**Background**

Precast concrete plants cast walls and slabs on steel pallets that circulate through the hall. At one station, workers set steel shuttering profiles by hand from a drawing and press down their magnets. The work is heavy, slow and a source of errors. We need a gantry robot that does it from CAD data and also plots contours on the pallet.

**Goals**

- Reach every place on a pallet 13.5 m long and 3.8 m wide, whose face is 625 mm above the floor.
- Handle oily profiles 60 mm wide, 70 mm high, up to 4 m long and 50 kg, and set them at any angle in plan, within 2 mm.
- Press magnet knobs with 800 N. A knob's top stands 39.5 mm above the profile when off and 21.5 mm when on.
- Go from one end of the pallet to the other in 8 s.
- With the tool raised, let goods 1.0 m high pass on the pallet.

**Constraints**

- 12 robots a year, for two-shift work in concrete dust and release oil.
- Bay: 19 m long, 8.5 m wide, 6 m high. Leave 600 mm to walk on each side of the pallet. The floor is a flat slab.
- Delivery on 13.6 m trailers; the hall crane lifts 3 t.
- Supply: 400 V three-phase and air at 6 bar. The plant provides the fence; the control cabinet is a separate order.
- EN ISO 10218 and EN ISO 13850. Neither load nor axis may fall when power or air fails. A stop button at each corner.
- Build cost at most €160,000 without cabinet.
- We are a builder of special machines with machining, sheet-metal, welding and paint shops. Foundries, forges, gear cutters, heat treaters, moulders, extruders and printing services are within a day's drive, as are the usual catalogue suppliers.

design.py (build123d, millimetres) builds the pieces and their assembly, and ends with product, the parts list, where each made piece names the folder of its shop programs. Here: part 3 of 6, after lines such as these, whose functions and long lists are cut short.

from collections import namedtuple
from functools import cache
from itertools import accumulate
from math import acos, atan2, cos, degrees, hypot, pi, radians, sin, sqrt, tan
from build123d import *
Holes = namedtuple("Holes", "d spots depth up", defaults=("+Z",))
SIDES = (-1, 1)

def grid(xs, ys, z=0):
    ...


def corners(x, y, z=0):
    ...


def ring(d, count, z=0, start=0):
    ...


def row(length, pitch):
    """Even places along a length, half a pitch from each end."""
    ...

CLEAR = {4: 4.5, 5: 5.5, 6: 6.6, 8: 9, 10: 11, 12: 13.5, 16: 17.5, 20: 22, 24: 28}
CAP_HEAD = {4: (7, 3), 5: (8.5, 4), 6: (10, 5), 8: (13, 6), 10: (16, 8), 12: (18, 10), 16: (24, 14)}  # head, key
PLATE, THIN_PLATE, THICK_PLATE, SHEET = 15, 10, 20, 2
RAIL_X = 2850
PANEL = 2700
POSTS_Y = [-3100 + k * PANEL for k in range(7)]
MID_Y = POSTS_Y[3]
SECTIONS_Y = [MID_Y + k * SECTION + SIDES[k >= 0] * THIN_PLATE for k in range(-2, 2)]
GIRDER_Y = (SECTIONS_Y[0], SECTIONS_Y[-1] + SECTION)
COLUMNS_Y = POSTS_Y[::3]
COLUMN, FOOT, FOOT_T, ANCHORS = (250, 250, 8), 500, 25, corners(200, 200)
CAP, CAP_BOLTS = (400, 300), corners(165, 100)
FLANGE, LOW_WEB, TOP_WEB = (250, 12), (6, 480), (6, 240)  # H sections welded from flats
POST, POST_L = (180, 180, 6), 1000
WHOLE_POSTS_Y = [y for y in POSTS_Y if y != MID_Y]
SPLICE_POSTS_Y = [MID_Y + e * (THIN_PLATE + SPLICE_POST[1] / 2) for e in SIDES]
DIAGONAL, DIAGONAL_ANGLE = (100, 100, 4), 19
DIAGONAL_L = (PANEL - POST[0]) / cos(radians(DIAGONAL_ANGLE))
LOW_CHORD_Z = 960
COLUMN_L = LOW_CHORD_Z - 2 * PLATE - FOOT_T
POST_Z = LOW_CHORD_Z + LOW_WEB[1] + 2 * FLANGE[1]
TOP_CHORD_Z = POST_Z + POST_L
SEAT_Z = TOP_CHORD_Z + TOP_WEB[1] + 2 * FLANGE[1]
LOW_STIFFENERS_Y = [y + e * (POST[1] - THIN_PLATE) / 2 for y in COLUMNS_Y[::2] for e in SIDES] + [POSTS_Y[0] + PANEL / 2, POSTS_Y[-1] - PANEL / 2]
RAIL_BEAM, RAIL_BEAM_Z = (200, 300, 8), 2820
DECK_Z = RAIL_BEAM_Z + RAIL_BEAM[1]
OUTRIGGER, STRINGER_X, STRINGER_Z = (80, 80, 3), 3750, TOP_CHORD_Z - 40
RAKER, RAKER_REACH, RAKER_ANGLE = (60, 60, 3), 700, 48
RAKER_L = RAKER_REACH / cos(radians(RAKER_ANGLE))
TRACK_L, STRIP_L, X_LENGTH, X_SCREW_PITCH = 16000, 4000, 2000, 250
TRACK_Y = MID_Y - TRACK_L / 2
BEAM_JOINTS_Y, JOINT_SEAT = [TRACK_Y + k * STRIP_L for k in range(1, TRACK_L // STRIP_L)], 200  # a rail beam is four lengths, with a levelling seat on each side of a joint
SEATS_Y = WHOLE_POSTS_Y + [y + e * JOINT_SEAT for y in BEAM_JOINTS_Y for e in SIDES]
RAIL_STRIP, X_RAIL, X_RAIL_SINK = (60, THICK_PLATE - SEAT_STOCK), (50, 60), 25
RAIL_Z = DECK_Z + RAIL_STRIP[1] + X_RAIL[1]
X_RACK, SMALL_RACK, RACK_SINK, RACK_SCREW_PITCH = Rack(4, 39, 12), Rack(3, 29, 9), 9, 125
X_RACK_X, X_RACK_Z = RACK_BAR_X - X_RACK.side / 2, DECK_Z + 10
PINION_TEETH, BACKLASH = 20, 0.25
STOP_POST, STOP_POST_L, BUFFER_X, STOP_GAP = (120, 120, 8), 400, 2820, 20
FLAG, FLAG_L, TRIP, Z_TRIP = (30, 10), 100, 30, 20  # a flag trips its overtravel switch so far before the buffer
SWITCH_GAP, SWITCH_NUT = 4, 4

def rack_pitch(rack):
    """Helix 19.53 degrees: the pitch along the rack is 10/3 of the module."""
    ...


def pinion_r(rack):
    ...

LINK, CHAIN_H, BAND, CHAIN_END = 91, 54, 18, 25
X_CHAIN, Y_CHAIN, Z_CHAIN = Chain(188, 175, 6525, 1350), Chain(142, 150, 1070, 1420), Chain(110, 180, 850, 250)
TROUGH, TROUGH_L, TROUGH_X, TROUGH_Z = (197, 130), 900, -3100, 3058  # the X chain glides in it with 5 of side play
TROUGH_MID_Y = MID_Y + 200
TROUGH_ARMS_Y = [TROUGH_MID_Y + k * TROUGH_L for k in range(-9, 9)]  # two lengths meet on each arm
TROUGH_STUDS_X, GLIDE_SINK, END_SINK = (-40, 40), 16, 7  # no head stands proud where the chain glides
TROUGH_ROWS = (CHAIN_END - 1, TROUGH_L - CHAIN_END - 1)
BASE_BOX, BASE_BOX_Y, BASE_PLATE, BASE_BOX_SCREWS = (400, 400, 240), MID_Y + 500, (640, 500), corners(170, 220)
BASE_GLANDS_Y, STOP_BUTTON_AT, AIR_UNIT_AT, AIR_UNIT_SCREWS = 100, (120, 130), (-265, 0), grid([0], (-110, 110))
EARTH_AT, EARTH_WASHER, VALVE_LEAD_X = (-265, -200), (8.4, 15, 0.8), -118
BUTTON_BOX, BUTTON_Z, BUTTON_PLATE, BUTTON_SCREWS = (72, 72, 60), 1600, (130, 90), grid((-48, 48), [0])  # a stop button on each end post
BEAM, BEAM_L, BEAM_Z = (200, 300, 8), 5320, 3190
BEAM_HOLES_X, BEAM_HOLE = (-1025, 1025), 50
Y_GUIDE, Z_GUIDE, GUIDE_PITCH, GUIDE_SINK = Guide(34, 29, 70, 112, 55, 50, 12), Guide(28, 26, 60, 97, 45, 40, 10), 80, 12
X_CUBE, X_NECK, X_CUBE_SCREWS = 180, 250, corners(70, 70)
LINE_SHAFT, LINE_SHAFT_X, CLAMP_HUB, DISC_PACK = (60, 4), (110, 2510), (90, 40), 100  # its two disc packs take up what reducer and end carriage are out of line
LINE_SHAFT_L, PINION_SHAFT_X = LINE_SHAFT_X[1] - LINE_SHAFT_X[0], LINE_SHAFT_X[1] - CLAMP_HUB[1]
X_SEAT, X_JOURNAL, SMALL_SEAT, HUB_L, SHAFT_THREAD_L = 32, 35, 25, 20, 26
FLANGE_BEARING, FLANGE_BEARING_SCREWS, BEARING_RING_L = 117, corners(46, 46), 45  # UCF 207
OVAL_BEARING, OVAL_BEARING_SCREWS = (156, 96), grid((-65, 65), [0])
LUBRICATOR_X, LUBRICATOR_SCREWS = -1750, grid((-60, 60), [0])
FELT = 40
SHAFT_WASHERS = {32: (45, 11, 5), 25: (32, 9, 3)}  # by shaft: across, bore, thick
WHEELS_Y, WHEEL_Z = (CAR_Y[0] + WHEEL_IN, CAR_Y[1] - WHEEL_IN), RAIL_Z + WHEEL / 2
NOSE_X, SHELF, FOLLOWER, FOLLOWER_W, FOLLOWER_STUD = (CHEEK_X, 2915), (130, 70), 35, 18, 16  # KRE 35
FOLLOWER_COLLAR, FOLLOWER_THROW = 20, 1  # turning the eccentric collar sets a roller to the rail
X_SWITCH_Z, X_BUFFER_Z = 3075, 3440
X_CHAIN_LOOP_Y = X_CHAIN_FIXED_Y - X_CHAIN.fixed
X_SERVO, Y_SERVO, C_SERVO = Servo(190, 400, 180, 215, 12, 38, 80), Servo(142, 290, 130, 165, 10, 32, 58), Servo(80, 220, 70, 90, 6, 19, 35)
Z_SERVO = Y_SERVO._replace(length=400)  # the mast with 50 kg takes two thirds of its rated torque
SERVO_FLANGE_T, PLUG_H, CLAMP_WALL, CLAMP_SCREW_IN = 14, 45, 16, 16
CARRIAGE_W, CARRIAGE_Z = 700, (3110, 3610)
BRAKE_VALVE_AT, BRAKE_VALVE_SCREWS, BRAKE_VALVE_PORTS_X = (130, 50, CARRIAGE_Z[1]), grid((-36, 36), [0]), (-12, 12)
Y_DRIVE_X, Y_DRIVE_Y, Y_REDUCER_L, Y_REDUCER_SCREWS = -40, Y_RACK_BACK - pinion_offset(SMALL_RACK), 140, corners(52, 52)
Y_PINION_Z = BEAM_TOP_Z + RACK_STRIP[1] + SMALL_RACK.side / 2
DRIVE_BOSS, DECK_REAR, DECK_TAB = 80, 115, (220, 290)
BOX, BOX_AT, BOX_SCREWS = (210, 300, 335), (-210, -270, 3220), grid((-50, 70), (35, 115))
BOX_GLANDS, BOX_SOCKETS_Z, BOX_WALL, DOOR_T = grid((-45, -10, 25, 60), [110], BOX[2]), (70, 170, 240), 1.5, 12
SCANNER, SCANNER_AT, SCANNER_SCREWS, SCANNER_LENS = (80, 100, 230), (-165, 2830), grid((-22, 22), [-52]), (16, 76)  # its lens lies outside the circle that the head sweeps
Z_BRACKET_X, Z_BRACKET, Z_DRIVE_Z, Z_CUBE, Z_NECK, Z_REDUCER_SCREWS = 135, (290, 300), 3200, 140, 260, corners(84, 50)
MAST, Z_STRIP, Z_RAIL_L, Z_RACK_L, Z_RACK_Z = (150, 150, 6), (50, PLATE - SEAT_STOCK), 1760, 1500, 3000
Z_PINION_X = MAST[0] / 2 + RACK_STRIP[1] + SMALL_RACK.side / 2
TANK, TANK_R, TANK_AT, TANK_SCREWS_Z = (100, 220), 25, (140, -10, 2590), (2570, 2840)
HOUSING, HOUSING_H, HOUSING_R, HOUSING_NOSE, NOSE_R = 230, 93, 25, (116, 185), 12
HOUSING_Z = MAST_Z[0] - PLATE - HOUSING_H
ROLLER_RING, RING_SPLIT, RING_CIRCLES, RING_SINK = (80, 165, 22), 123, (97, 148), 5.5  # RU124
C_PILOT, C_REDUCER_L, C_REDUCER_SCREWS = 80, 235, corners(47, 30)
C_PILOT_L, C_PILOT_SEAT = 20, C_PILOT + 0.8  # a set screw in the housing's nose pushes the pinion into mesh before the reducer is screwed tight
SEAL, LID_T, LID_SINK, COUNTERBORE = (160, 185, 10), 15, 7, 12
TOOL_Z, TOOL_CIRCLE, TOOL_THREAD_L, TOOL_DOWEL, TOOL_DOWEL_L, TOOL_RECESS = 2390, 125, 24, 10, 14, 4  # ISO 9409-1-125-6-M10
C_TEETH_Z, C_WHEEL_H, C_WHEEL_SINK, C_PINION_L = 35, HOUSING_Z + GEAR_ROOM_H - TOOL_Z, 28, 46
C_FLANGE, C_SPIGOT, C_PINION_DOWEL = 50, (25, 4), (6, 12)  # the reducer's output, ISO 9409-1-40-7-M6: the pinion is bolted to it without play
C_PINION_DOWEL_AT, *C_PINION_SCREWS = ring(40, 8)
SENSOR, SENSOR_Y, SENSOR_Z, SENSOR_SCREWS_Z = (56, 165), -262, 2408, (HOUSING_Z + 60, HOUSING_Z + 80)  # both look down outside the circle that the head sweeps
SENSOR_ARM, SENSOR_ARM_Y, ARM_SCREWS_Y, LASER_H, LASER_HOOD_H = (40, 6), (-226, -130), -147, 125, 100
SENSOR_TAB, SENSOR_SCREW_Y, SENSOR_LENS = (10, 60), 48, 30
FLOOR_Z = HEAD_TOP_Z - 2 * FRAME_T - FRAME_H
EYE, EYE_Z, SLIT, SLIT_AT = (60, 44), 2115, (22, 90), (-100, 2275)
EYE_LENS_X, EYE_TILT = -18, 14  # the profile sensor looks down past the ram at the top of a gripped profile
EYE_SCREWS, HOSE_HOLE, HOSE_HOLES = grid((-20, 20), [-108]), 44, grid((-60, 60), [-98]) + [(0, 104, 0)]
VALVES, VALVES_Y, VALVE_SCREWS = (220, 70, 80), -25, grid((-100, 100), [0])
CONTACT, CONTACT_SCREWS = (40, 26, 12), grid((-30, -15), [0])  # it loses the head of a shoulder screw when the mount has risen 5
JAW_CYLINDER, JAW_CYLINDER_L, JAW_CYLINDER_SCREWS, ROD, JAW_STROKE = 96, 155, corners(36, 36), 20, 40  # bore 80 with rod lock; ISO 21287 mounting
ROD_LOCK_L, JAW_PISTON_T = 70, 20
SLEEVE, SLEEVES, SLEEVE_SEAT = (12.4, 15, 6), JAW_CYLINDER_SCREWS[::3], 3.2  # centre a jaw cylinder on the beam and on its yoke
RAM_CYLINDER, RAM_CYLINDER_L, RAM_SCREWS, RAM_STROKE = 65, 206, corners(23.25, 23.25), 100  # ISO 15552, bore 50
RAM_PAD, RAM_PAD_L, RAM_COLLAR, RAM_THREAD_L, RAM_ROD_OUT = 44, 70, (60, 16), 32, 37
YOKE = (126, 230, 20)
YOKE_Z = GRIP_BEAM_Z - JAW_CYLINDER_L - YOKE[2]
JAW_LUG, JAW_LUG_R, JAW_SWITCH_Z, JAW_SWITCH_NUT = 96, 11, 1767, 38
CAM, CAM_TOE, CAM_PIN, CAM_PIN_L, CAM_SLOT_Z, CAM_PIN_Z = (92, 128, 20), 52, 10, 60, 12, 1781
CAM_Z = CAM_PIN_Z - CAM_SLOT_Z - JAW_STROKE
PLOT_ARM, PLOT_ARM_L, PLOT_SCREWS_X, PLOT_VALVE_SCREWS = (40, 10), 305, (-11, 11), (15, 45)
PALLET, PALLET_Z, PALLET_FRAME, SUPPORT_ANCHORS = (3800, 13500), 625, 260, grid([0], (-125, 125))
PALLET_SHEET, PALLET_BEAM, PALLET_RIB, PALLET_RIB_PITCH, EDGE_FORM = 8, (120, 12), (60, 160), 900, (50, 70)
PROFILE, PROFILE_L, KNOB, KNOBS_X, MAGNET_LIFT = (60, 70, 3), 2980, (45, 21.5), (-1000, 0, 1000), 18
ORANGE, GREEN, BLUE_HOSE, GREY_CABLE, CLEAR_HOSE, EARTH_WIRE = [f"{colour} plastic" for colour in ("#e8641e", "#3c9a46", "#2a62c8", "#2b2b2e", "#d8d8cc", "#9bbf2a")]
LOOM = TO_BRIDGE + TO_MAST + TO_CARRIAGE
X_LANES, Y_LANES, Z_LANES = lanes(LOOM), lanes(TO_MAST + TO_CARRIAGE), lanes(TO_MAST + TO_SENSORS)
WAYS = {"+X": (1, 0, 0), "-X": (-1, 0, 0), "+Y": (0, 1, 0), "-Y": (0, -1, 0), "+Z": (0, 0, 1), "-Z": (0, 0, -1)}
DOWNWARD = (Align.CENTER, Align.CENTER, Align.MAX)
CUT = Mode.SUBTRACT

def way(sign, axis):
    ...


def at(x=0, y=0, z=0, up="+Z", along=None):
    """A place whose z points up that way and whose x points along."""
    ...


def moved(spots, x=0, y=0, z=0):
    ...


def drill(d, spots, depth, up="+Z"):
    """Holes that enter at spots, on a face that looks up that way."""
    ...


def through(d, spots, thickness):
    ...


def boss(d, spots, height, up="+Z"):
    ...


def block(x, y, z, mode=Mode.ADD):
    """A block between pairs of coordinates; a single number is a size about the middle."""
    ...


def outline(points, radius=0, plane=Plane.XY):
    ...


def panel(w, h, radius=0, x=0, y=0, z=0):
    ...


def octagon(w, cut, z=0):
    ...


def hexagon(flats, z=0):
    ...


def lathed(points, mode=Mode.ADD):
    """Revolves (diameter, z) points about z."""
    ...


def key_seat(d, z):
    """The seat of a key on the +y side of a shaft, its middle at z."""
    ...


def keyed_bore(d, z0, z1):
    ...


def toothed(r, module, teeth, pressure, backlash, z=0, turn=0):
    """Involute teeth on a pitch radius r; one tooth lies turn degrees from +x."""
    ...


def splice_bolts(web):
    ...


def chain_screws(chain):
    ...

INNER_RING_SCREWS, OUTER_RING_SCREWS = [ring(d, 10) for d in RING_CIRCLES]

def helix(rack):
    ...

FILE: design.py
def make_rack(rack, length):
    """Right-hand helical rack along z; its back is y = 0, and a gap lies at each whole pitch."""
    pitch, m, side = rack_pitch(rack), rack.module, rack.side
    flank, lean, space = tan(radians(20)) / cos(helix(rack)), tan(helix(rack)), pitch / 4 + BACKLASH / 4
    gap = [(side, -space - m * flank), (side - 2.25 * m, -space + 1.25 * m * flank), (side - 2.25 * m, space - 1.25 * m * flank), (side, space + m * flank)]
    teeth = [(y, z + k * pitch - side / 2 * lean) for k in range(-2, round(length / pitch) + 3) for y, z in gap]
    with BuildPart() as bar:
        extrude(outline([(0, teeth[0][1]), *teeth, (0, teeth[-1][1])], 0, Plane.YZ.offset(-side / 2)), amount=side / cos(helix(rack)), dir=(1, 0, lean))
        block(2 * side, (-1, side + 1), (0, length), Mode.INTERSECT)
        spots = [(side / 2, rack.hole_h, z) for z in row(length, RACK_SCREW_PITCH)]
        drill(10, spots, side, "+X")
        drill(15, spots, RACK_SINK, "+X")
    return bar.part


def make_pinion(rack, bore):
    """Left-hand helical pinion; half-way along its teeth, at z = 0, one of them points to -y."""
    r, face = pinion_r(rack), rack.side
    twist = degrees(face * tan(helix(rack)) / r)
    end = toothed(r, rack.module, PINION_TEETH, atan2(tan(radians(20)), cos(helix(rack))), BACKLASH, -face / 2, twist / 2 - 90)
    with BuildPart() as pinion:
        add(Solid.extrude_linear_with_rotation(end, (0, 0, 0), (0, 0, face), -twist))
        boss(bore + 22, [(0, 0, face / 2)], HUB_L)
        keyed_bore(bore, -face / 2, face / 2 + HUB_L)
    return pinion.part


def make_felt_wheel(stand_off):
    with BuildPart() as felt:  # drawn at its root circle and as one with its axle
        lathed([(0, -12), (8, -12), (8, 0), (14, 0), (14, stand_off), (FELT, stand_off), (FELT, stand_off + SMALL_RACK.side), (0, stand_off + SMALL_RACK.side)])
    return felt.part


def bearing_boss():
    """The middle of a flange bearing's housing, round its insert."""
    lathed([(0, PLATE), (96, PLATE), (86, 34), (0, 34)])
    lathed([(0, 0), (50.06, 0), (50.06, 9.97), (62.06, 9.97), (62.06, 27.03), (50.06, 27.03), (50.06, 34), (0, 34)], CUT)


def make_flange_bearing():
    with BuildPart() as housing:
        extrude(panel(FLANGE_BEARING, FLANGE_BEARING, 12), amount=PLATE)
        bearing_boss()
        through(CLEAR[12], FLANGE_BEARING_SCREWS, PLATE)
    return housing.part


def make_oval_bearing():
    with BuildPart() as housing:
        with BuildSketch():
            Circle(OVAL_BEARING[1] / 2)
            SlotOverall(OVAL_BEARING[0], 26)
            Polygon((-68, -12), (0, -40), (68, -12), (68, 12), (0, 40), (-68, 12), align=None)
        extrude(amount=PLATE)
        bearing_boss()
        through(CLEAR[12], OVAL_BEARING_SCREWS, PLATE)
    return housing.part


INSERT_HOLES = [Holes(8, [spot], 7.5, up) for spot, up in (((25, 0, BEARING_RING_L - 6), "+X"), ((0, 25, BEARING_RING_L - 6), "+Y"))]


def make_bearing_insert():
    with BuildPart() as insert:
        lathed([(X_JOURNAL, 2), (50, 2), (50, 10), (62, 10), (62, 27), (50, 27), (50, BEARING_RING_L), (X_JOURNAL, BEARING_RING_L)])
        for holes in INSERT_HOLES:
            drill(holes.d, holes.spots, 10, holes.up)
    return insert.part


def make_follower_stud():
    """Its origin is the face that bears under the shelf."""
    with BuildPart() as pin:
        lathed([(0, 32.5), (FOLLOWER_STUD, 32.5), (FOLLOWER_STUD, 0), (27, 0), (27, -2), (20, -2), (20, 1 - FOLLOWER_W), (27, 1 - FOLLOWER_W), (27, -FOLLOWER_W - 1.5), (0, -FOLLOWER_W - 1.5)])
        boss(FOLLOWER_COLLAR, [(0, FOLLOWER_THROW, 0)], 10)
    return pin.part


def make_follower_ring():
    with BuildPart() as roller:
        lathed([(27.1, -0.8), (FOLLOWER, -0.8), (FOLLOWER, -0.8 - FOLLOWER_W), (27.1, -0.8 - FOLLOWER_W), (27.1, 1.05 - FOLLOWER_W), (20.06, 1.05 - FOLLOWER_W), (20.06, -2.05), (27.1, -2.05)])
    return roller.part


def race(play):
    """The line between the two rings of the crossed roller bearing."""
    h = ROLLER_RING[2]
    return [(RING_SPLIT + play, 0), (RING_SPLIT + play, h / 2 - 5), (RING_SPLIT + 10 + play, h / 2), (RING_SPLIT + play, h / 2 + 5), (RING_SPLIT + play, h)]


INNER_RING_HOLES = Holes(5, INNER_RING_SCREWS, ROLLER_RING[2], "-Z")


def make_inner_roller_ring():
    with BuildPart() as inner:
        lathed([(ROLLER_RING[0], 0), *race(0), (ROLLER_RING[0], ROLLER_RING[2])])
        drill(*INNER_RING_HOLES)
    return inner.part


def make_outer_roller_ring():
    with BuildPart() as outer:
        lathed([(ROLLER_RING[1], 0), *race(0.08), (ROLLER_RING[1], ROLLER_RING[2])])
        through(CLEAR[5], OUTER_RING_SCREWS, ROLLER_RING[2])
        through(9.5, OUTER_RING_SCREWS, RING_SINK)
        drill(3, [(0, ROLLER_RING[1] / 2, ROLLER_RING[2] / 2)], 22, "+Y")
    return outer.part


def make_grease_nipple():
    with BuildPart() as nipple:
        extrude(hexagon(7), amount=3)
        lathed([(0, -5.5), (6, -5.5), (6, 3), (4.8, 4), (4.8, 6.5), (6.5, 8), (4.5, 10.5), (0, 10.5)])
    return nipple.part


def make_lip_seal():
    bore, across, h = SEAL
    with BuildPart() as seal:
        lathed([(bore + 3, 0), (across + 0.4, 0), (across + 0.4, h), (across - 4, h), (across - 4, 2), (bore + 7, 2), (bore + 6, h - 1), (bore + 2, h - 1), (bore - 1, h - 3)])
    return seal.part


# ---------------------------------------------------------------- bought: servos and reducers

def servo_screws(servo, z=0):
    return ring(servo.circle, 4, z, 45)


def servo_plugs(servo):
    """Where the power and the encoder cable leave."""
    return [(s * 0.19 * servo.flange, 0, servo.length + PLUG_H) for s in SIDES]


def rotor_profile(servo, play=0):
    """Shaft, magnets, brake disc and encoder disc."""
    d, f, n = servo.shaft + play, servo.flange, servo.length
    steps = [(d, -servo.shaft_length), (d, 0.1 * n - play), (0.45 * f + 20 * play, 0.1 * n - play), (0.45 * f + 20 * play, 0.6 * n + play), (d, 0.6 * n + play),
             (d, 0.7 * n - play), (0.6 * f + 20 * play, 0.7 * n - play), (0.6 * f + 20 * play, 0.73 * n + play), (12 + play, 0.73 * n + play),
             (12 + play, 0.9 * n - play), (0.35 * f + 20 * play, 0.9 * n - play), (0.35 * f + 20 * play, 0.91 * n + play)]
    return [(0, steps[0][1]), *steps, (0, steps[-1][1])]


def make_servo(servo):
    f, n = servo.flange, servo.length
    relief = f - 4 - sqrt(2) * (servo.circle - CAP_HEAD[servo.screw][0] - 4) / 2
    with BuildPart() as motor:
        extrude(panel(f, f, f / 20), amount=SERVO_FLANGE_T)
        boss(servo.pilot, [(0, 0, 0)], 3.5, "-Z")
        extrude(octagon(f - 10, relief - 3), amount=0.84 * n)
        for z0, z1 in ((0, 0.1), (0.11, 0.58), (0.59, 0.66), (0.67, 0.74), (0.75, 0.84)):
            extrude(octagon(f - 4, relief, z0 * n), amount=(z1 - z0) * n)
        boss(0.72 * f, [(0, 0, 0)], n)
        for plug, d in zip(servo_plugs(servo), (0.2 * f + 4, 18)):
            boss(d, [plug], PLUG_H, "-Z")
        through(CLEAR[servo.screw], servo_screws(servo), SERVO_FLANGE_T)
        lathed(rotor_profile(servo, 0.06), CUT)
    return motor.part


def make_rotor(servo):
    with BuildPart() as rotor:
        lathed(rotor_profile(servo))
    return rotor.part


def seat_holes(servo, z):
    return Holes(servo.screw, servo_screws(servo, z), 22)


def input_profile(servo, z, play=0):
    """The clamp hub that takes the motor's shaft, from its mouth to its stem."""
    hub, low = servo.shaft + 2 * CLAMP_WALL + 40 * play, z - servo.shaft_length - 12 - play
    return [(hub, z - (0 if play else 6)), (hub, low), (20 + play, low)]


def clamp_hole(servo, z):
    """The thread of the screw that draws the hub's slit shut."""
    return Holes(6, [((servo.shaft + CLAMP_WALL) / 2, 1, z - CLAMP_SCREW_IN)], servo.shaft, "-Y")


def motor_seat(servo, z):
    """A reducer's motor flange, with its face at z."""
    extrude(panel(servo.flange, servo.flange, servo.flange / 20, z=z), amount=-24)
    drill(servo.pilot + 0.04, [(0, 0, z)], 4)
    drill(*seat_holes(servo, z))
    lathed([(0, z), *input_profile(servo, z, 0.06), (20.06, 30), (0, 30)], CUT)
    drill(12, clamp_hole(servo, z).spots, servo.flange, "+Y")


def make_reducer_input(servo, z, bevel=False):
    with BuildPart() as shaft:
        gear = [(20, 50), (40, 50), (24, 30), (0, 30)] if bevel else [(20, 34), (0, 34)]
        lathed([(0, z - 6), *input_profile(servo, z), *gear])
        drill(servo.shaft, [(0, 0, z)], servo.shaft_length + 1)
        block((0, servo.flange), 2, (z - servo.shaft_length, z), CUT)
        clamp = clamp_hole(servo, z)
        drill(*clamp)
        drill(CLEAR[6], clamp.spots, servo.shaft, "+Y")
        drill(11, moved(clamp.spots, y=-7), servo.shaft, "+Y")
    return shaft.part


def crown_wheel():
    lathed([(0, 13), (60, 13), (100, 21), (100, 32), (0, 32)])


X_REDUCER_HOLES = (Holes(12, moved(X_CUBE_SCREWS, z=-X_CUBE / 2), 24, "-Z"), seat_holes(X_SERVO, X_NECK))


def make_x_reducer():
    """The output runs along x, the input along z."""
    with BuildPart() as case:
        extrude(panel(X_CUBE, X_CUBE, 10, z=-X_CUBE / 2), amount=X_CUBE)
        boss(140, [(-X_CUBE / 2 - 12, 0, 0)], X_CUBE + 24, "+X")
        boss(150, [(0, 0, 0)], X_NECK - 1)
        block(66, 110, 110, CUT)
        drill(40.06, [(X_CUBE, 0, 0)], 2 * X_CUBE, "+X")
        motor_seat(X_SERVO, X_NECK)
        drill(*X_REDUCER_HOLES[0])
    return case.part


def make_x_output():
    with BuildPart() as shaft:
        collar, shoulder, end = X_CUBE / 2 + 12.05, LINE_SHAFT_X[0] - 2, LINE_SHAFT_X[0] + CLAMP_HUB[1]
        half = [(40, collar), (45, collar), (45, shoulder), (X_JOURNAL, shoulder), (X_JOURNAL, end - 1), (X_JOURNAL - 2, end), (0, end)]
        lathed([(d, -z) for d, z in half[::-1]] + half)
        crown_wheel()
    return shaft.part


HUB_SCREWS = Holes(10, [(31, 1, z) for z in (CLAMP_HUB[1] / 2, LINE_SHAFT_L - CLAMP_HUB[1] / 2)], 35, "-Y")
HUB_SCREW_SEATS = moved(HUB_SCREWS.spots, y=-15)


def make_line_shaft():
    """A tube with a disc pack and a slit clamp hub at each end."""
    with BuildPart() as shaft:
        (d, wall), (hub, hub_l) = LINE_SHAFT, CLAMP_HUB
        end = [(0, hub_l + 1), (X_JOURNAL, hub_l + 1), (X_JOURNAL, 0), (hub, 0), (hub, hub_l), (DISC_PACK, hub_l), (DISC_PACK, hub_l + 10), (hub - 10, hub_l + 10),
               (hub - 10, hub_l + 18), (DISC_PACK, hub_l + 18), (DISC_PACK, hub_l + 30), (d, hub_l + 30)]
        lathed(end + [(across, LINE_SHAFT_L - z) for across, z in end[::-1]])
        through(d - 2 * wall, [(0, 0, hub_l + 30)], LINE_SHAFT_L - 2 * (hub_l + 30))
        for z in (0, LINE_SHAFT_L - hub_l):
            block((0, hub), 2, (z, z + hub_l), CUT)
        drill(*HUB_SCREWS)
        drill(CLEAR[10], HUB_SCREWS.spots, hub, "+Y")
        drill(17, HUB_SCREW_SEATS, hub, "+Y")
    return shaft.part


Z_STAGE_Z = Z_CUBE / 2 + 40
Z_MOTOR_X = Z_BRACKET_X + PLATE + Z_CUBE / 2


def make_z_reducer():
    """The output points to -x, the input to +z."""
    with BuildPart() as case:
        extrude(panel(Z_CUBE, Z_CUBE, 8, z=-Z_CUBE / 2), amount=Z_CUBE)
        block((-Z_CUBE / 2, PLATE - Z_CUBE / 2), Z_CUBE + 60, Z_CUBE)
        boss(110, [(0, 0, 0)], Z_CUBE / 2 + 10, "+X")
        boss(124, [(0, 0, 0)], Z_STAGE_Z)
        block((-33, 32.05), 110, 110, CUT)
        drill(40.06, [(50, 0, 0)], Z_CUBE, "+X")
        drill(20.06, [(0, 0, Z_STAGE_Z)], Z_STAGE_Z)
        drill(CLEAR[10], [(-Z_CUBE / 2, y, z) for y, z, _ in Z_REDUCER_SCREWS], PLATE, "-X")
    return case.part


def make_z_adapter():
    with BuildPart() as adapter:
        extrude(octagon(134, 24, Z_STAGE_Z), amount=Z_NECK - Z_STAGE_Z - 1)
        motor_seat(Z_SERVO, Z_NECK)
    return adapter.part


def end_screw(seat):
    return SHAFT_WASHERS[seat][1] - 1

def shaft_end(seat, z):
    return Holes(end_screw(seat), [(0, 0, z)], SHAFT_THREAD_L, "-Z")


def keyed_end(seat, z, length):
    """A reducer's shaft end at z, for a hub of that length which stands 1 beyond it."""
    boss(seat, [(0, 0, z)], length - 1)
    key_seat(seat, z + (length - 1) / 2)
    drill(*shaft_end(seat, z))


SMALL_HUB = SMALL_RACK.side + HUB_L
Z_SHAFT_END = Z_PINION_X - SMALL_RACK.side / 2 + 1 - Z_MOTOR_X
Y_SHAFT_END = Y_PINION_Z - SMALL_RACK.side / 2 + 1 - CARRIAGE_Z[1]
C_PINION_Z, C_DRIVE_Z = TOOL_Z + C_TEETH_Z - 1, HOUSING_Z + HOUSING_H
C_FLANGE_Z = C_PINION_Z + C_PINION_L - C_DRIVE_Z
C_FLANGE_HOLES = Holes(6, moved(C_PINION_SCREWS, z=C_FLANGE_Z), 12, "-Z")


def make_z_output():
    with BuildPart() as shaft:
        shoulder = Z_SHAFT_END + SMALL_HUB - 1
        lathed([(0, shoulder), (40, shoulder), (40, -32.95), (50, -32.95), (50, -25), (40, -25), (40, 49), (0, 49)])
        crown_wheel()
        keyed_end(X_SEAT, Z_SHAFT_END, SMALL_HUB)
    return shaft.part


def carrier_profile(shoulder, shaft, across, play=0):
    """Output shaft and planet carrier of a planetary reducer."""
    return [(0, shoulder), (shaft + play, shoulder), (shaft + play, 15 - play), (across + 30 * play, 15 - play), (across + 30 * play, 55 + play), (0, 55 + play)]


def make_y_output():
    with BuildPart() as carrier:
        lathed(carrier_profile(Y_SHAFT_END + SMALL_HUB - 1, 35, 90))
        drill(22, [(0, 0, 55)], 22)
        keyed_end(SMALL_SEAT, Y_SHAFT_END, SMALL_HUB)
    return carrier.part


def make_c_output():
    with BuildPart() as carrier:
        lathed(carrier_profile(C_FLANGE_Z, C_FLANGE, 60))
        drill(22, [(0, 0, 55)], 22)
        through(C_SPIGOT[0], [(0, 0, C_FLANGE_Z)], C_SPIGOT[1] + 1)
        through(C_PINION_DOWEL[0], moved([C_PINION_DOWEL_AT], z=C_FLANGE_Z), C_PINION_DOWEL[1] / 2)
        drill(*C_FLANGE_HOLES)
    return carrier.part


def make_y_reducer():
    with BuildPart() as case:
        extrude(panel(130, 130, 8), amount=PLATE)
        lathed([(0, -45), (60, -45), (60, -PLATE), (DRIVE_BOSS, -PLATE), (DRIVE_BOSS, 0), (115, 0), (115, Y_REDUCER_L - 1), (0, Y_REDUCER_L - 1)])
        through(CLEAR[10], Y_REDUCER_SCREWS, PLATE)
        motor_seat(Y_SERVO, Y_REDUCER_L)
        lathed(carrier_profile(-46, 35, 90, 0.06), CUT)
    return case.part


def make_c_reducer():
    with BuildPart() as case:
        extrude(panel(110, 88, 6), amount=THIN_PLATE)
        lathed([(0, -C_PILOT_L), (C_PILOT - 2, -C_PILOT_L), (C_PILOT, 1 - C_PILOT_L), (C_PILOT, C_REDUCER_L - 25), (C_PILOT - 2, C_REDUCER_L - 1), (0, C_REDUCER_L - 1)])
        through(CLEAR[8], C_REDUCER_SCREWS, THIN_PLATE)
        motor_seat(C_SERVO, C_REDUCER_L)
        lathed(carrier_profile(-C_PILOT_L - 1, C_FLANGE, 60, 0.06), CUT)
    return case.part


# ---------------------------------------------------------------- bought: chains, boxes, sensors, pneumatics

def make_chain(chain, run, sweep=180, tail=0):
    """Two bands of links with crossbars, from one screwed end round the bend, which turns about z."""
    # The stretch from there to the other end link changes its length, and is drawn with the cables
    r, h = chain.radius, CHAIN_H / 2
    start, bend = -run - CHAIN_END, radians(sweep) * r

    def on_path(s):
        turned = min(max(s, 0), bend)
        return Rot(0, 0, degrees(turned / r)) * Pos(s - turned, -r)

    count = round((bend + tail - start) / LINK)
    stations = [on_path(start + (bend + tail - start) * k / (2 * count)) for k in range(1, 2 * count)]
    with BuildSketch(mode=Mode.PRIVATE) as band:
        with BuildLine():
            CenterArc((0, 0), r - h, -90, sweep)
            CenterArc((0, 0), r + h, -90, sweep)
            for first, last in ((0, start), (bend, bend + tail)):
                corner = lambda s, side: (on_path(s) * Pos(0, side * h)).position
                Polyline(*([corner(first, -1), corner(last, -1), corner(last, 1), corner(first, 1)] if first != last else [corner(first, -1), corner(first, 1)]))
        make_face()
        with Locations(*[pivot * Pos(0, s * h) for pivot in stations[1::2] for s in SIDES]):
            Rectangle(4, 30, mode=CUT)
    with BuildSketch(mode=Mode.PRIVATE) as bars:
        with Locations(*[middle * Pos(0, s * (h - 5)) for middle in stations[::2] for s in SIDES]):
            Rectangle(24, 6)
    with BuildPart() as links:
        for z in chain_screws(chain):
            extrude(Pos(0, 0, z - BAND / 2) * band.sketch, amount=BAND, dir=(0, 0, 1))
        extrude(Pos(0, 0, BAND - chain.width / 2) * bars.sketch, amount=chain.width - 2 * BAND, dir=(0, 0, 1))
        drill(CLEAR[6], [(-run, h - r, z) for z in chain_screws(chain)], CHAIN_H, "+Y")
    return links.part


def make_chain_end(chain, sink=0):
    """The link at one end of an energy chain, which goes on toward +x; its origin is between its screws."""
    with BuildPart() as link:
        block((-CHAIN_END, LINK - CHAIN_END), CHAIN_H, chain.width)
        fillet(link.edges().filter_by(Axis.Z).group_by(Axis.X)[0], 10)
        block((-CHAIN_END, LINK), CHAIN_H - 12, chain.width - 2 * BAND, CUT)
        block((-CHAIN_END, CHAIN_END), CHAIN_H, chain.width - 2 * BAND, CUT)
        spots = [(0, CHAIN_H / 2, z) for z in chain_screws(chain)]
        drill(CLEAR[6], spots, CHAIN_H, "+Y")
        if sink:
            drill(11, spots, sink, "+Y")
    return link.part


def make_glide_bar():
    """As high as the X chain's lower run: past the fixed end it carries a side band of the upper one."""
    with BuildPart() as bar:
        block(BAND, (0, TROUGH_L - 2), (0, CHAIN_H))
        chamfer(bar.edges().filter_by(Axis.X).group_by(Axis.Z)[-1], 3)
        drill(CLEAR[6], grid([0], TROUGH_ROWS, CHAIN_H), CHAIN_H)
        drill(11, grid([0], TROUGH_ROWS, CHAIN_H), GLIDE_SINK)
    return bar.part


BOX_DOOR_X = DOOR_T - BOX[0] / 2
BOX_HOLES = (Holes(8, BOX_SCREWS, 12, "-Z"),
             Holes(6, [(BOX_DOOR_X, y, z + BOX[2] / 2) for y, z, _ in corners(BOX[1] / 2 - 10, BOX[2] / 2 - 10)], 14, "-X"),
             Holes(5, [(BOX[0] / 2 - 12, y, BOX[2] / 2) for y in (-110, 110)], 10, "-X"))
BOX_ENTRIES = (Holes(20, BOX_GLANDS, 8), Holes(20, [(20, -BOX[1] / 2, z) for z in BOX_SOCKETS_Z], 8, "-Y"), *[Holes(20, [(40, y, 0)], 8, "-Z") for y in (-25, -100)])


def make_equipment_box():
    """Its origin is under its middle; it opens toward -x."""
    with BuildPart() as box:
        w, d, h = BOX
        block((BOX_DOOR_X, w / 2), d, (0, h))
        fillet(box.edges().filter_by(Axis.X), 4)
        block((BOX_DOOR_X, w / 2 - BOX_WALL), d - 2 * BOX_WALL, (BOX_WALL, h - BOX_WALL), CUT)
        boss(18, BOX_HOLES[0].spots, 12)
        boss(19, BOX_HOLES[1].spots, 16, "+X")
        boss(12, BOX_HOLES[2].spots, 11, "+X")
        for entry, inward in zip(BOX_ENTRIES, ("-Z", "+Y", "+Z", "+Z")):
            boss(28, entry.spots, entry.depth, inward)
        for holes in BOX_HOLES + BOX_ENTRIES:
            drill(*holes)
    return box.part


def make_box_door():
    with BuildPart() as door:
        w, d, h = BOX
        block((-w / 2, BOX_DOOR_X), d, (0, h))
        fillet(door.edges().filter_by(Axis.X), 4)
        block((BOX_WALL - w / 2, BOX_DOOR_X), d - 40, (20, h - 20), CUT)
        drill(CLEAR[6], BOX_HOLES[1].spots, DOOR_T, "+X")
    return door.part


def make_bus_station():
    """Coupler and input slices on their rail; it stands on z = 0."""
    with BuildPart() as station:
        block(240, 35, (0, 6))
        block(190, 100, (6, 60))
        for x in row(180, 20):
            block((x - 99, x - 81), 96, (60, 72))
        through(CLEAR[5], grid((-110, 110), [0]), 6)
    return station.part


def make_gland():
    with BuildPart() as gland:
        extrude(hexagon(24), amount=6)
        lathed([(0, -8), (20, -8), (20, 6), (23, 8), (23, 20), (16, 26), (0, 26)])
        drill(11, [(0, 0, 26)], 34)
    return gland.part


def make_socket():
    with BuildPart() as socket:
        lathed([(0, -20), (20, -20), (20, 0), (32, 0), (32, 12), (28, 16), (22, 16), (22, 10), (0, 10)])
    return socket.part


def make_box_vent():
    with BuildPart() as cap:
        lathed([(0, -8), (20, -8), (20, 0), (44, 0), (44, 5), (56, 5), (56, 14), (48, 18), (0, 18)])
    return cap.part


BASE_TERMINALS_Y, BASE_LANE_Z = 80, -TROUGH_X - RAIL_X - FLANGE[0] / 2 - THIN_PLATE
TERMINAL_W, EARTH_LANE_Z, BUTTON_LEAD_X, BUTTON_LEADS_Z = 50, 90, -82, (62, 48)


def make_terminal_box():
    """Stands on its back, with a clamping frame at +y for the robot's cables and one at -y for those from the cabinet."""
    with BuildPart() as box:
        w, h, d = BASE_BOX
        extrude(panel(w, h, 5), amount=d)
        block(w - 2 * BOX_WALL - 4, h - 2 * BOX_WALL - 4, (BOX_WALL, d), CUT)
        for x, y, _ in BASE_BOX_SCREWS:
            block((x - 15, x + 15), (y * 0.9, y * 1.06), (0, 3))
        through(CLEAR[8], BASE_BOX_SCREWS, 3)
        for s in SIDES:
            block((-BASE_GLANDS_Y - 25, -BASE_GLANDS_Y + 25), (s * h / 2, s * (h / 2 + 20)), (BASE_LANE_Z - 80, BASE_LANE_Z + 80))
        drill(5.5, [(VALVE_LEAD_X, h / 2 + 20, BASE_LANE_Z)], 30, "+Y")
        drill(7.5, [(BUTTON_LEAD_X, h / 2 + 20, z) for z in BUTTON_LEADS_Z], 30, "+Y")
        drill(7.5, [(-BASE_GLANDS_Y, -h / 2 - 20, EARTH_LANE_Z)], 30, "-Y")
        for name, across, colour in LOOM:
            if colour != BLUE_HOSE:
                drill(across + 0.5, [(-BASE_GLANDS_Y, h / 2 + 20, BASE_LANE_Z - X_LANES[name])], 30, "+Y")
    return box.part


def make_terminal_strip():
    with BuildPart() as strip:
        block((-BASE_GLANDS_Y - 30, -BASE_GLANDS_Y + 30), (BASE_TERMINALS_Y - TERMINAL_W, BASE_TERMINALS_Y), (BOX_WALL, BASE_BOX[2] - 10))
    return strip.part


STOP_BUTTON_HOLE = Holes(22, [(*STOP_BUTTON_AT, BASE_BOX[2] + 8)], 8)


def make_terminal_door():
    with BuildPart() as door:
        w, h, d = BASE_BOX
        extrude(panel(w, h, 5, z=d), amount=8)
        block(w - 30, h - 30, (d, d + 6), CUT)
        boss(32, STOP_BUTTON_HOLE.spots, 8, "-Z")
        drill(*STOP_BUTTON_HOLE)
    return door.part


def make_stop_button():
    with BuildPart() as button:
        lathed([(0, -45), (22, -45), (22, 0), (30, 0), (30, 18), (40, 20), (40, 28), (28, 34), (0, 35)])
    return button.part


BUTTON_HOLE = Holes(22, [(0, 0, BUTTON_BOX[2])], 8)


def make_button_box():
    """Stands on its back, with two lugs, and a cable gland above and below. The plug in a spare gland is left out"""
    with BuildPart() as box:
        w, h, d = BUTTON_BOX
        extrude(panel(w, h, 6), amount=d)
        extrude(panel(BUTTON_PLATE[0] - 16, 24, 4), amount=4)
        for s in SIDES:
            boss(20, [(0, s * h / 2, d / 2)], 20, way(s, "Y"))
            drill(7.5, [(0, s * (h / 2 + 20), d / 2)], 25, way(s, "Y"))
        block(w - 6, h - 6, (4, d - BUTTON_HOLE.depth), CUT)
        drill(*BUTTON_HOLE)
        through(CLEAR[6], BUTTON_SCREWS, 4)
    return box.part


def make_air_unit():
    with BuildPart() as unit:
        block(40, 250, (0, 4))
        block(60, (-20, 40), (4, 75))
        boss(46, [(0, -20, 42)], 70, "-Y")
        boss(36, [(0, 40, 42)], 45, "+Y")
        boss(42, [(0, 10, 75)], 20)
        through(CLEAR[8], AIR_UNIT_SCREWS, 4)
    return unit.part


def make_lubricator():
    with BuildPart() as pump:
        block(150, (-200, 30), (0, 6))
        block(96, (-210, -110), (6, 130))
        boss(96, [(0, -110, 70)], 210, "+Y")
        through(CLEAR[8], LUBRICATOR_SCREWS, 6)
    return pump.part


SWITCH_L, SHORT_SWITCH_L = 80, 30


def make_switch(length):
    """Its face is z = 0, its plug at the other end."""
    with BuildPart() as switch:
        lathed([(0, 0), (18, 0), (18, -length), (12, -length), (12, -length - 12), (0, -length - 12)])
    return switch.part


def make_contact_switch():
    """A flat block whose face is x = 0."""
    with BuildPart() as switch:
        block((-CONTACT[0], 0), CONTACT[1], (0, CONTACT[2]))
        through(CLEAR[4], CONTACT_SCREWS, CONTACT[2])
    return switch.part


def make_switch_nut():
    with BuildPart() as nut:
        extrude(hexagon(24), amount=SWITCH_NUT)
        through(18, [(0, 0, 0)], SWITCH_NUT)
    return nut.part


def make_flange_nut():
    with BuildPart() as nut:
        boss(JAW_SWITCH_NUT, [(0, 0, 0)], SWITCH_NUT / 2)
        extrude(hexagon(24), amount=2 * SWITCH_NUT)
        through(18, [(0, 0, 0)], 2 * SWITCH_NUT)
    return nut.part


def make_grommet(hole, wall):
    """The wall lies between z = 0 and z = wall."""
    with BuildPart() as grommet:
        lathed([(hole - 5, -3), (hole + 3, -3), (hole + 3, 0), (hole, 0), (hole, wall), (hole + 3, wall), (hole + 3, wall + 3), (hole - 5, wall + 3)])
    return grommet.part


def make_hole_plug():
    with BuildPart() as plug:
        lathed([(0, -BEAM[2]), (BEAM_HOLE, -BEAM[2]), (BEAM_HOLE, 0), (BEAM_HOLE + 6, 0), (BEAM_HOLE + 4, 2), (0, 2)])
    return plug.part


SCANNER_HOLES = Holes(8, [(x, 0, z) for x, z, _ in SCANNER_SCREWS], 14, "-Y")


def make_scanner():
    with BuildPart() as scanner:
        w, d, h = SCANNER
        extrude(outline([(-w / 2, 0), (-w / 2, -0.55 * h), (-w / 8, -h), (w / 2, -h), (w / 2, 0)], 4, Plane.XZ), amount=d, dir=(0, 1, 0))
        boss(32, [(*SCANNER_LENS, -h)], 6, "-Z")
        drill(*SCANNER_HOLES)
    return scanner.part


def make_foot_sensor(height):
    """Laser sensor or camera: a round housing with a tab at its back. It looks down past the head."""
    with BuildPart() as sensor:
        d, (t, reach), middle = SENSOR[0], SENSOR_TAB, sum(SENSOR_SCREWS_Z) / 2 - SENSOR_Z
        boss(d, [(0, 0, 0)], height)
        fillet(sensor.edges().sort_by(Axis.Z)[0], 10)
        fillet(sensor.edges().sort_by(Axis.Z)[-1], 2)
        block(t, (0, reach), (middle - SENSOR_ARM[0] / 2, middle + SENSOR_ARM[0] / 2))
        through(SENSOR_LENS, [(0, 0, 0)], 4)
        boss(14, [(0, 0, height)], 16)
        drill(CLEAR[5], [(t / 2, SENSOR_SCREW_Y, z - SENSOR_Z) for z in SENSOR_SCREWS_Z], t, "+X")
    return sensor.part


def make_laser_hood():
    """Holds the laser sensor's electronics and its plug."""
    with BuildPart() as hood:
        boss(SENSOR[0] - 4, [(0, 0, 0)], LASER_HOOD_H)
        fillet(hood.edges().sort_by(Axis.Z)[-1], 14)
        through(14, [(0, 0, 0)], 16)
        boss(14, [(0, 0, LASER_HOOD_H)], 16)
    return hood.part


def make_paint_tank():
    """Drawn about the mast's axis, with its dished ends, its back plate and the regulator under it."""
    with BuildPart() as tank:
        (d, h), (x, y, z), face = TANK, TANK_AT, MAST[0] / 2
        boss(d, [(x, y, z)], h)
        fillet(tank.edges().filter_by(GeomType.CIRCLE), TANK_R)
        block((face, face + 4), (y - 25, y + 25), (TANK_SCREWS_Z[0] - 12, TANK_SCREWS_Z[1] + 12))
        for level in (z + 40, z + h - 40):
            block((face, x), (y - 20, y + 20), (level - 10, level + 10))
            boss(d + 4, [(x, y, level - 10)], 20)
        boss(44, [(x, y, z + h)], 16)
        boss(16, [(x + 30, y - 24, z + TANK_R)], 40 + TANK_R, "-Z")
        boss(40, [(x + 30, y - 24, z - 40)], 60, "-Z")
        with BuildPart(mode=Mode.PRIVATE) as room:
            boss(d - 4, [(x, y, z + 2)], h - 4)
            fillet(room.edges().filter_by(GeomType.CIRCLE), TANK_R - 2)
        add(room.part, mode=CUT)
        drill(CLEAR[6], [(face + 4, y, level) for level in TANK_SCREWS_Z], 4, "+X")
    return tank.part


def make_valve_terminal():
    with BuildPart() as valves:
        w, d, h = VALVES
        block(w, d, (0, 10))
        block(w - 40, d, (10, 35))
        for x in row(w - 40, 22.5):
            block((x - w / 2 + 10, x - w / 2 + 30), d - 6, (35, h))
        through(CLEAR[6], VALVE_SCREWS, 10)
    return valves.part


def make_brake_valve():
    """The air line runs through its rear; two outlets at its front feed the rail brakes."""
    with BuildPart() as valve:
        block(90, 40, (0, 6))
        block(50, 40, (6, 46))
        block(30, 30, (46, 86))
        boss(16, grid(BRAKE_VALVE_PORTS_X, [20], 30), 12, "+Y")
        boss(12, grid(BRAKE_VALVE_PORTS_X, [-20], 18), 12, "-Y")
        through(CLEAR[5], BRAKE_VALVE_SCREWS, 6)
    return valve.part


EYE_HOLES = Holes(5, EYE_SCREWS, 12)


def make_profile_sensor():
    """Its lens is in its underside; its display shows through the front cover."""
    with BuildPart() as sensor:
        y, low, tilt = EYE_SCREWS[0][1], EYE_Z - FLOOR_Z - EYE[1] / 2 - 3, radians(EYE_TILT)
        block(EYE[0] + 10, (y - 17, y + 17), (low, 0))
        block(40, (y - 17, y - 16), (low + 13, low + 37), CUT)
        boss(18, [(EYE_LENS_X, y, low + 4)], 9, (0, sin(tilt), -cos(tilt)))
        drill(*EYE_HOLES)
    return sensor.part


JAW_CYLINDER_HOLES = (Holes(10, JAW_CYLINDER_SCREWS, 20, "-Z"), Holes(10, moved(JAW_CYLINDER_SCREWS, z=JAW_CYLINDER_L), 20))
GRIP_SENSOR, GRIP_SENSOR_X, GRIP_SENSOR_Z, GRIP_SENSOR_SCREWS_Z = (10, 16), JAW_CYLINDER / 2 - 4, (50, 150), (57, 143)
GRIP_SENSOR_HOLES = [Holes(4, [(s * GRIP_SENSOR_X, 0, z) for z in GRIP_SENSOR_SCREWS_Z], 9, way(s, "X")) for s in SIDES]
JAW_ROD_END = CAM_Z + CAM[1] - YOKE_Z - YOKE[2]
JAW_ROD_HOLE, JAW_PORTS_Z = Holes(12, [(0, 0, JAW_ROD_END)], 20, "-Z"), (25, 65, 130)  # ports: release the lock, close, open


def make_jaw_cylinder():
    with BuildPart() as cylinder:
        extrude(panel(JAW_CYLINDER, JAW_CYLINDER, 8), amount=JAW_CYLINDER_L)
        for s, holes in zip(SIDES, GRIP_SENSOR_HOLES):
            block((s * GRIP_SENSOR_X, s * JAW_CYLINDER / 2), 30, (0, JAW_CYLINDER_L), CUT)
            drill(*holes)
        boss(14, [(0, -JAW_CYLINDER / 2, z) for z in JAW_PORTS_Z], 14, "-Y")
        top = ROD_LOCK_L + JAW_PISTON_T + JAW_STROKE
        lathed([(0, 0), (ROD + 0.06, 0), (ROD + 0.06, ROD_LOCK_L), (80, ROD_LOCK_L), (80, top), (0, top)], CUT)
        for holes in JAW_CYLINDER_HOLES:
            drill(*holes)
            drill(SLEEVE[1], holes.spots[::3], SLEEVE_SEAT, holes.up)
    return cylinder.part


RAM_SWITCHES_Z = (-70, -168)


def make_grip_sensor():
    """Lies in the cylinder's side and reads the piston's whole stroke: open, on a profile, or shut on nothing."""
    with BuildPart() as sensor:
        block((GRIP_SENSOR_X, GRIP_SENSOR_X + GRIP_SENSOR[0]), GRIP_SENSOR[1], GRIP_SENSOR_Z)
        drill(CLEAR[4], GRIP_SENSOR_HOLES[1].spots, GRIP_SENSOR[0], "-X")
    return sensor.part


def make_ram_switch():
    with BuildPart() as switch:
        block((RAM_CYLINDER / 2 - 2.5, RAM_CYLINDER / 2 + 4), 7, (0, 28))
    return switch.part


def make_jaw_piston():
    with BuildPart() as piston:
        lathed([(0, JAW_ROD_END), (ROD, JAW_ROD_END), (ROD, ROD_LOCK_L), (79.94, ROD_LOCK_L), (79.94, ROD_LOCK_L + JAW_PISTON_T), (0, ROD_LOCK_L + JAW_PISTON_T)])
        drill(*JAW_ROD_HOLE)
    return piston.part


RAM_HOLES, RAM_ROD_END, RAM_PORTS_Z = Holes(8, RAM_SCREWS, 18), -RAM_CYLINDER_L - RAM_ROD_OUT - RAM_STROKE, (-20, 20 - RAM_CYLINDER_L)
RAM_PISTON_Z = 36 - RAM_CYLINDER_L


def make_ram_cylinder():
    with BuildPart() as cylinder:
        extrude(octagon(RAM_CYLINDER - 5, 10), amount=-RAM_CYLINDER_L)
        for z in (0, 36 - RAM_CYLINDER_L):
            extrude(panel(RAM_CYLINDER, RAM_CYLINDER, 6, z=z), amount=-36)
        boss(40, [(0, 0, -RAM_CYLINDER_L)], 10, "-Z")
        boss(14, [(0, -RAM_CYLINDER / 2, z) for z in RAM_PORTS_Z], 14, "-Y")
        top = RAM_PISTON_Z + 20 + RAM_STROKE
        lathed([(0, -RAM_CYLINDER_L - 10), (ROD + 0.06, -RAM_CYLINDER_L - 10), (ROD + 0.06, RAM_PISTON_Z), (50, RAM_PISTON_Z), (50, top), (0, top)], CUT)
        drill(*RAM_HOLES)
    return cylinder.part


def make_ram_piston():
    with BuildPart() as piston:
        tip = RAM_ROD_END - RAM_THREAD_L
        lathed([(0, tip), (16, tip), (16, RAM_ROD_END), (ROD, RAM_ROD_END), (ROD, RAM_PISTON_Z), (49.94, RAM_PISTON_Z), (49.94, RAM_PISTON_Z + 20), (0, RAM_PISTON_Z + 20)])
    return piston.part


PLOT_VALVE_HOLES = Holes(5, [(0, 0, z) for z in PLOT_VALVE_SCREWS], 12, "-Y")


def make_plot_valve():
    with BuildPart() as valve:
        block(30, (0, 36), (0, 70))
        with Locations((0, 18, 0)):
            Cone(5, 11, 70, align=DOWNWARD)
        drill(*PLOT_VALVE_HOLES)
    return valve.part


# ---------------------------------------------------------------- props

def make_pallet():
    """A steel sheet on cross ribs, with a fixed edge form along each side."""
    with BuildPart() as pallet:
        length, width = PALLET[1], PALLET[0] - 2 * PALLET_BEAM[0]
        block(width, length, (-PALLET_SHEET, 0))
        for y in row(length, PALLET_RIB_PITCH):
            block(width, (y - (length + PALLET_RIB[0]) / 2, y - (length - PALLET_RIB[0]) / 2), (-PALLET_RIB[1], 0))
        for s in SIDES:
            block(width, (s * length / 2, s * (length / 2 - PALLET_RIB[0])), (-PALLET_FRAME, 0))
            block((s * width / 2, s * (width / 2 - EDGE_FORM[0])), length, (0, EDGE_FORM[1]))
    return pallet.part


def make_pallet_beam():
    """The channel along a side of the pallet, open toward +x, on which it rolls."""
    with BuildPart() as beam:
        (w, wall), length = PALLET_BEAM, PALLET[1]
        block((-w, 0), length, (-PALLET_FRAME, 0))
        for y in row(length, PALLET_RIB_PITCH):
            block((wall - w, 0), (y + wall - (length + PALLET_RIB_PITCH) / 2, y - wall - (length - PALLET_RIB_PITCH) / 2), (wall - PALLET_FRAME, -wall), CUT)
    return beam.part


def make_support_plate():
    with BuildPart() as plate:
        extrude(panel(160, 340, 10), amount=FOOT_T)
        through(CLEAR[24], SUPPORT_ANCHORS, FOOT_T)
    return plate.part


def make_pallet_support():
    """One of the blocks on which the line sets the pallet down."""
    with BuildPart() as support:
        block(120, 160, (FOOT_T, PALLET_Z - PALLET_FRAME))
    return support.part


def make_shuttering_profile(lift=0):
    """A steel channel with magnets inside and their mushroom knobs on top; lift is how far these stand up while they are off."""
    with BuildPart() as profile:
        w, h, wall = PROFILE
        block(PROFILE_L, w, (0, h))
        block(PROFILE_L - 2 * wall, w - 2 * wall, (0, h - wall), CUT)
        for x in KNOBS_X:
            block((x - 120, x + 120), 41, (lift, lift + 30))
        boss(20, grid(KNOBS_X, [0], lift + 30), h - 30 + KNOB[1])
        boss(KNOB[0], grid(KNOBS_X, [0], h + lift + KNOB[1]), 8, "-Z")
    return profile.part


# ---------------------------------------------------------------- where every copy goes, link by link

def on(places, spots, up="+Z", along=None):
    """The places of spots that are given in a piece's coordinates, for each place of that piece."""
    return [place * at(*spot, up, along) for place in (places if isinstance(places, list) else [places]) for spot in spots]


def lifted(places, z):
    return [place * Pos(0, 0, z) for place in places]


def lying(x, y, z):
    """Along +y, with its own y upward."""
    return at(x, y, z, "+Y", "-X")


def both_sides(place):
    """A place on the right runway, and the same on the left one, turned about the middle."""
    return [Pos(0, MID_Y) * Rot(0, 0, 180) * Pos(0, -MID_Y) * place, place]


def on_both(places):
    return [both_sides(place)[k] for k in (0, 1) for place in places]


def across(s, x, thickness, y=0, z=0):
    """A plate drawn in y and z whose face nearest the middle lies x from it, on side s."""
    return at(s * x - thickness * (s < 0), y, z, "+X")


def outward(s, x, y, z):
    return at(s * x, y, z, way(s, "X"), way(s, "Y"))


def inward(s, x, y, z):
    return at(s * x, y, z, way(-s, "X"), way(-s, "Y"))


def sloping(x, y, z, axis, angle, rise="+Z"):
    """Rising by angle along a level axis, with its own x upward; with another rise it swings that way."""
    level, side, a = Vector(WAYS[axis]), Vector(WAYS[rise]), radians(angle)
    return at(x, y, z, level * cos(a) + side * sin(a), side * cos(a) - level * sin(a)) if angle else at(x, y, z, axis, rise)


def stiffeners(ys, z):
    return on_both([at(RAIL_X + s * LOW_WEB[0] / 2, y + s * THIN_PLATE / 2, z, way(-s, "Y"), way(s, "X")) for y in ys for s in SIDES])


FEET = on_both([at(RAIL_X, y) for y in COLUMNS_Y])
SUPPORTS = on_both([at(PALLET[0] / 2 - 50, MID_Y - PALLET[1] / 2 + y) for y in row(PALLET[1], PANEL)])
SPLICE_ENDS = on_both([at(RAIL_X, MID_Y, along=way(e, "X")) for e in SIDES])
LOW_SPLICES, TOP_SPLICES = [on(SPLICE_ENDS, [(0, THIN_PLATE, z)], "-Y") for z in ((LOW_CHORD_Z + POST_Z) / 2, (TOP_CHORD_Z + SEAT_Z) / 2)]
SPLICE_BOLTS = on(LOW_SPLICES[1::2], splice_bolts(LOW_WEB), "-Z") + on(TOP_SPLICES[1::2], splice_bolts(TOP_WEB), "-Z")
ANCHOR_PLACES = on(FEET, ANCHORS) + on(SUPPORTS, SUPPORT_ANCHORS)
SEATS = on_both([at(RAIL_X, y, SEAT_Z) for y in SEATS_Y])
TIE_Z = RAIL_BEAM_Z + RAIL_BEAM[1] / 2
TIE_ENDS = [(-1, GIRDER_Y[0]), (1, GIRDER_Y[1])]
BEAM_ENDS = [at(s * RAIL_X, y, TIE_Z, way(e, "Y"), way(-e, "X")) for s in SIDES for e, y in TIE_ENDS]
DIAGONAL_Z = POST_Z + (POST_L - DIAGONAL_L * sin(radians(DIAGONAL_ANGLE))) / 2
X_RAILS = on_both([lying(RAIL_X, TRACK_Y + k * X_LENGTH, RAIL_Z - X_RAIL[1]) for k in range(TRACK_L // X_LENGTH)])
X_RACKS = on_both([lying(X_RACK_X, TRACK_Y + k * X_LENGTH, X_RACK_Z) for k in range(TRACK_L // X_LENGTH)])
FISH_PLATES = on_both([at(RAIL_X + RAIL_BEAM[0] / 2, y, TIE_Z, "+X") for y in BEAM_JOINTS_Y])
STOP_POSTS = on_both([at(BUFFER_X, MID_Y + e * (TRACK_L / 2 + STOP_GAP + STOP_POST[0] / 2), DECK_Z + THICK_PLATE, along=way(-e, "X")) for e in SIDES])
STRIKERS = on(STOP_POSTS, [(0, STOP_POST[1] / 2, X_BUFFER_Z - DECK_Z - THICK_PLATE)], "+Y")
TROUGHS = [at(TROUGH_X, y + 1, TROUGH_Z) for y in TROUGH_ARMS_Y[:-1]]
X_CHAIN_Z = TROUGH_Z + SHEET + CHAIN_H / 2 + X_CHAIN.radius
TROUGH_STUDS = on(TROUGHS, grid(TROUGH_STUDS_X, TROUGH_ROWS, SHEET), "-Z")
GLIDE_BARS = on(TROUGHS[TROUGH_ARMS_Y.index(TROUGH_MID_Y):], grid(chain_screws(X_CHAIN), [0], SHEET))
BASE = inward(1, -RAIL_X - FLANGE[0] / 2 - THIN_PLATE, BASE_BOX_Y, (LOW_CHORD_Z + POST_Z) / 2)
BUTTON_BOXES = [at(s * RAIL_X, y + e * (POST[1] / 2 + THIN_PLATE), BUTTON_Z, way(e, "Y"), way(-e, "X")) for s in SIDES for e, y in zip(SIDES, POSTS_Y[::6])]


def rack_screws(racks, rack, length):
    return on(racks, [(rack.side / 2 - RACK_SINK, rack.hole_h, z) for z in row(length, RACK_SCREW_PITCH)], "+X")


def rail_screws(rails, guide, length):
    return on(rails, [(0, guide.rail_h - GUIDE_SINK, z) for z in row(length, GUIDE_PITCH)], "+Y")


def chain_end(place, chain, moving):
    """One end of a chain that folds about z of this place, with its fixed end toward -y."""
    return [place * (Pos(-chain.moving, chain.radius) if moving else Pos(-chain.fixed, -chain.radius))]


def end_screws(place, chain, moving, face=1):
    """Face is the side, along the chain's y, on which their heads lie."""
    return on(chain_end(place, chain, moving), [(0, face * CHAIN_H / 2, z) for z in chain_screws(chain)], way(face, "Y"))


def flag_middle(side, end, trip):
    return end + side * (FLAG_L / 2 - trip)


def clamp_screw(place, servo, z):
    return on(place, moved(clamp_hole(servo, z).spots, y=-7), "-Y")


X_CHAIN_AT = at(TROUGH_X, X_CHAIN_LOOP_Y, X_CHAIN_Z, "-X", "-Y")
X_SWITCH_Y = WHEELS_Y[1]
runway = {
    "Anchor stud": lifted(ANCHOR_PLACES, 60),
    "Column foot": FEET,
    "Anchor washer": lifted(ANCHOR_PLACES, FOOT_T),
    "Anchor nut": lifted(ANCHOR_PLACES, FOOT_T + 4),
    "Column": lifted(FEET, FOOT_T),
    "Column cap": lifted(FEET, FOOT_T + COLUMN_L),
    "Bearing plate": on_both([at(RAIL_X, y, LOW_CHORD_Z - PLATE) for y in COLUMNS_Y[::2]]),
    "Splice shoe": lifted(SPLICE_ENDS, LOW_CHORD_Z - PLATE),
    "Column bolt": on(FEET, moved(CAP_BOLTS, z=LOW_CHORD_Z)),
    "Column nut": on(FEET, moved(CAP_BOLTS, z=LOW_CHORD_Z - 2 * PLATE), "-Z"),
    "Chord flange": on_both([lying(RAIL_X, y, z + FLANGE[1] / 2) for z in (LOW_CHORD_Z, POST_Z - FLANGE[1], TOP_CHORD_Z, SEAT_Z - FLANGE[1]) for y in SECTIONS_Y]),
    "Low web": on_both([lying(RAIL_X, y, (LOW_CHORD_Z + POST_Z) / 2) for y in SECTIONS_Y]),
    "Top web": on_both([lying(RAIL_X, y, (TOP_CHORD_Z + SEAT_Z) / 2) for y in SECTIONS_Y]),
    "Low stiffener": stiffeners(LOW_STIFFENERS_Y, (LOW_CHORD_Z + POST_Z) / 2),
    "Top stiffener": stiffeners(WHOLE_POSTS_Y, (TOP_CHORD_Z + SEAT_Z) / 2),
    "Post": on_both([at(RAIL_X, y, POST_Z) for y in WHOLE_POSTS_Y]),
    "Splice post": on_both([at(RAIL_X, y, POST_Z, along=way(e, "X")) for e, y in zip(SIDES, SPLICE_POSTS_Y)]),
    "Low splice plate": LOW_SPLICES,
    "Top splice plate": TOP_SPLICES,
    "Splice bolt": SPLICE_BOLTS,
    "Splice nut": on(SPLICE_BOLTS, [(0, 0, -2 * THIN_PLATE)], "-Z"),
    "Diagonal": on_both([sloping(RAIL_X, MID_Y + e * (k * PANEL + POST[0] / 2), DIAGONAL_Z, way(e, "Y"), DIAGONAL_ANGLE) for e in SIDES for k in range(3)]),
    "Stringer": on_both([lying(STRINGER_X, y, STRINGER_Z) for y in SECTIONS_Y]),

    "Outrigger": on_both([at(RAIL_X + POST[0] / 2, y, STRINGER_Z, "+X") for y in WHOLE_POSTS_Y + SPLICE_POSTS_Y]),
    "Raker": on_both([sloping(RAIL_X + POST[0] / 2, y, STRINGER_Z - OUTRIGGER[1] / 2 - RAKER_L * sin(radians(RAKER_ANGLE)), "+X", RAKER_ANGLE) for y in WHOLE_POSTS_Y + SPLICE_POSTS_Y]),
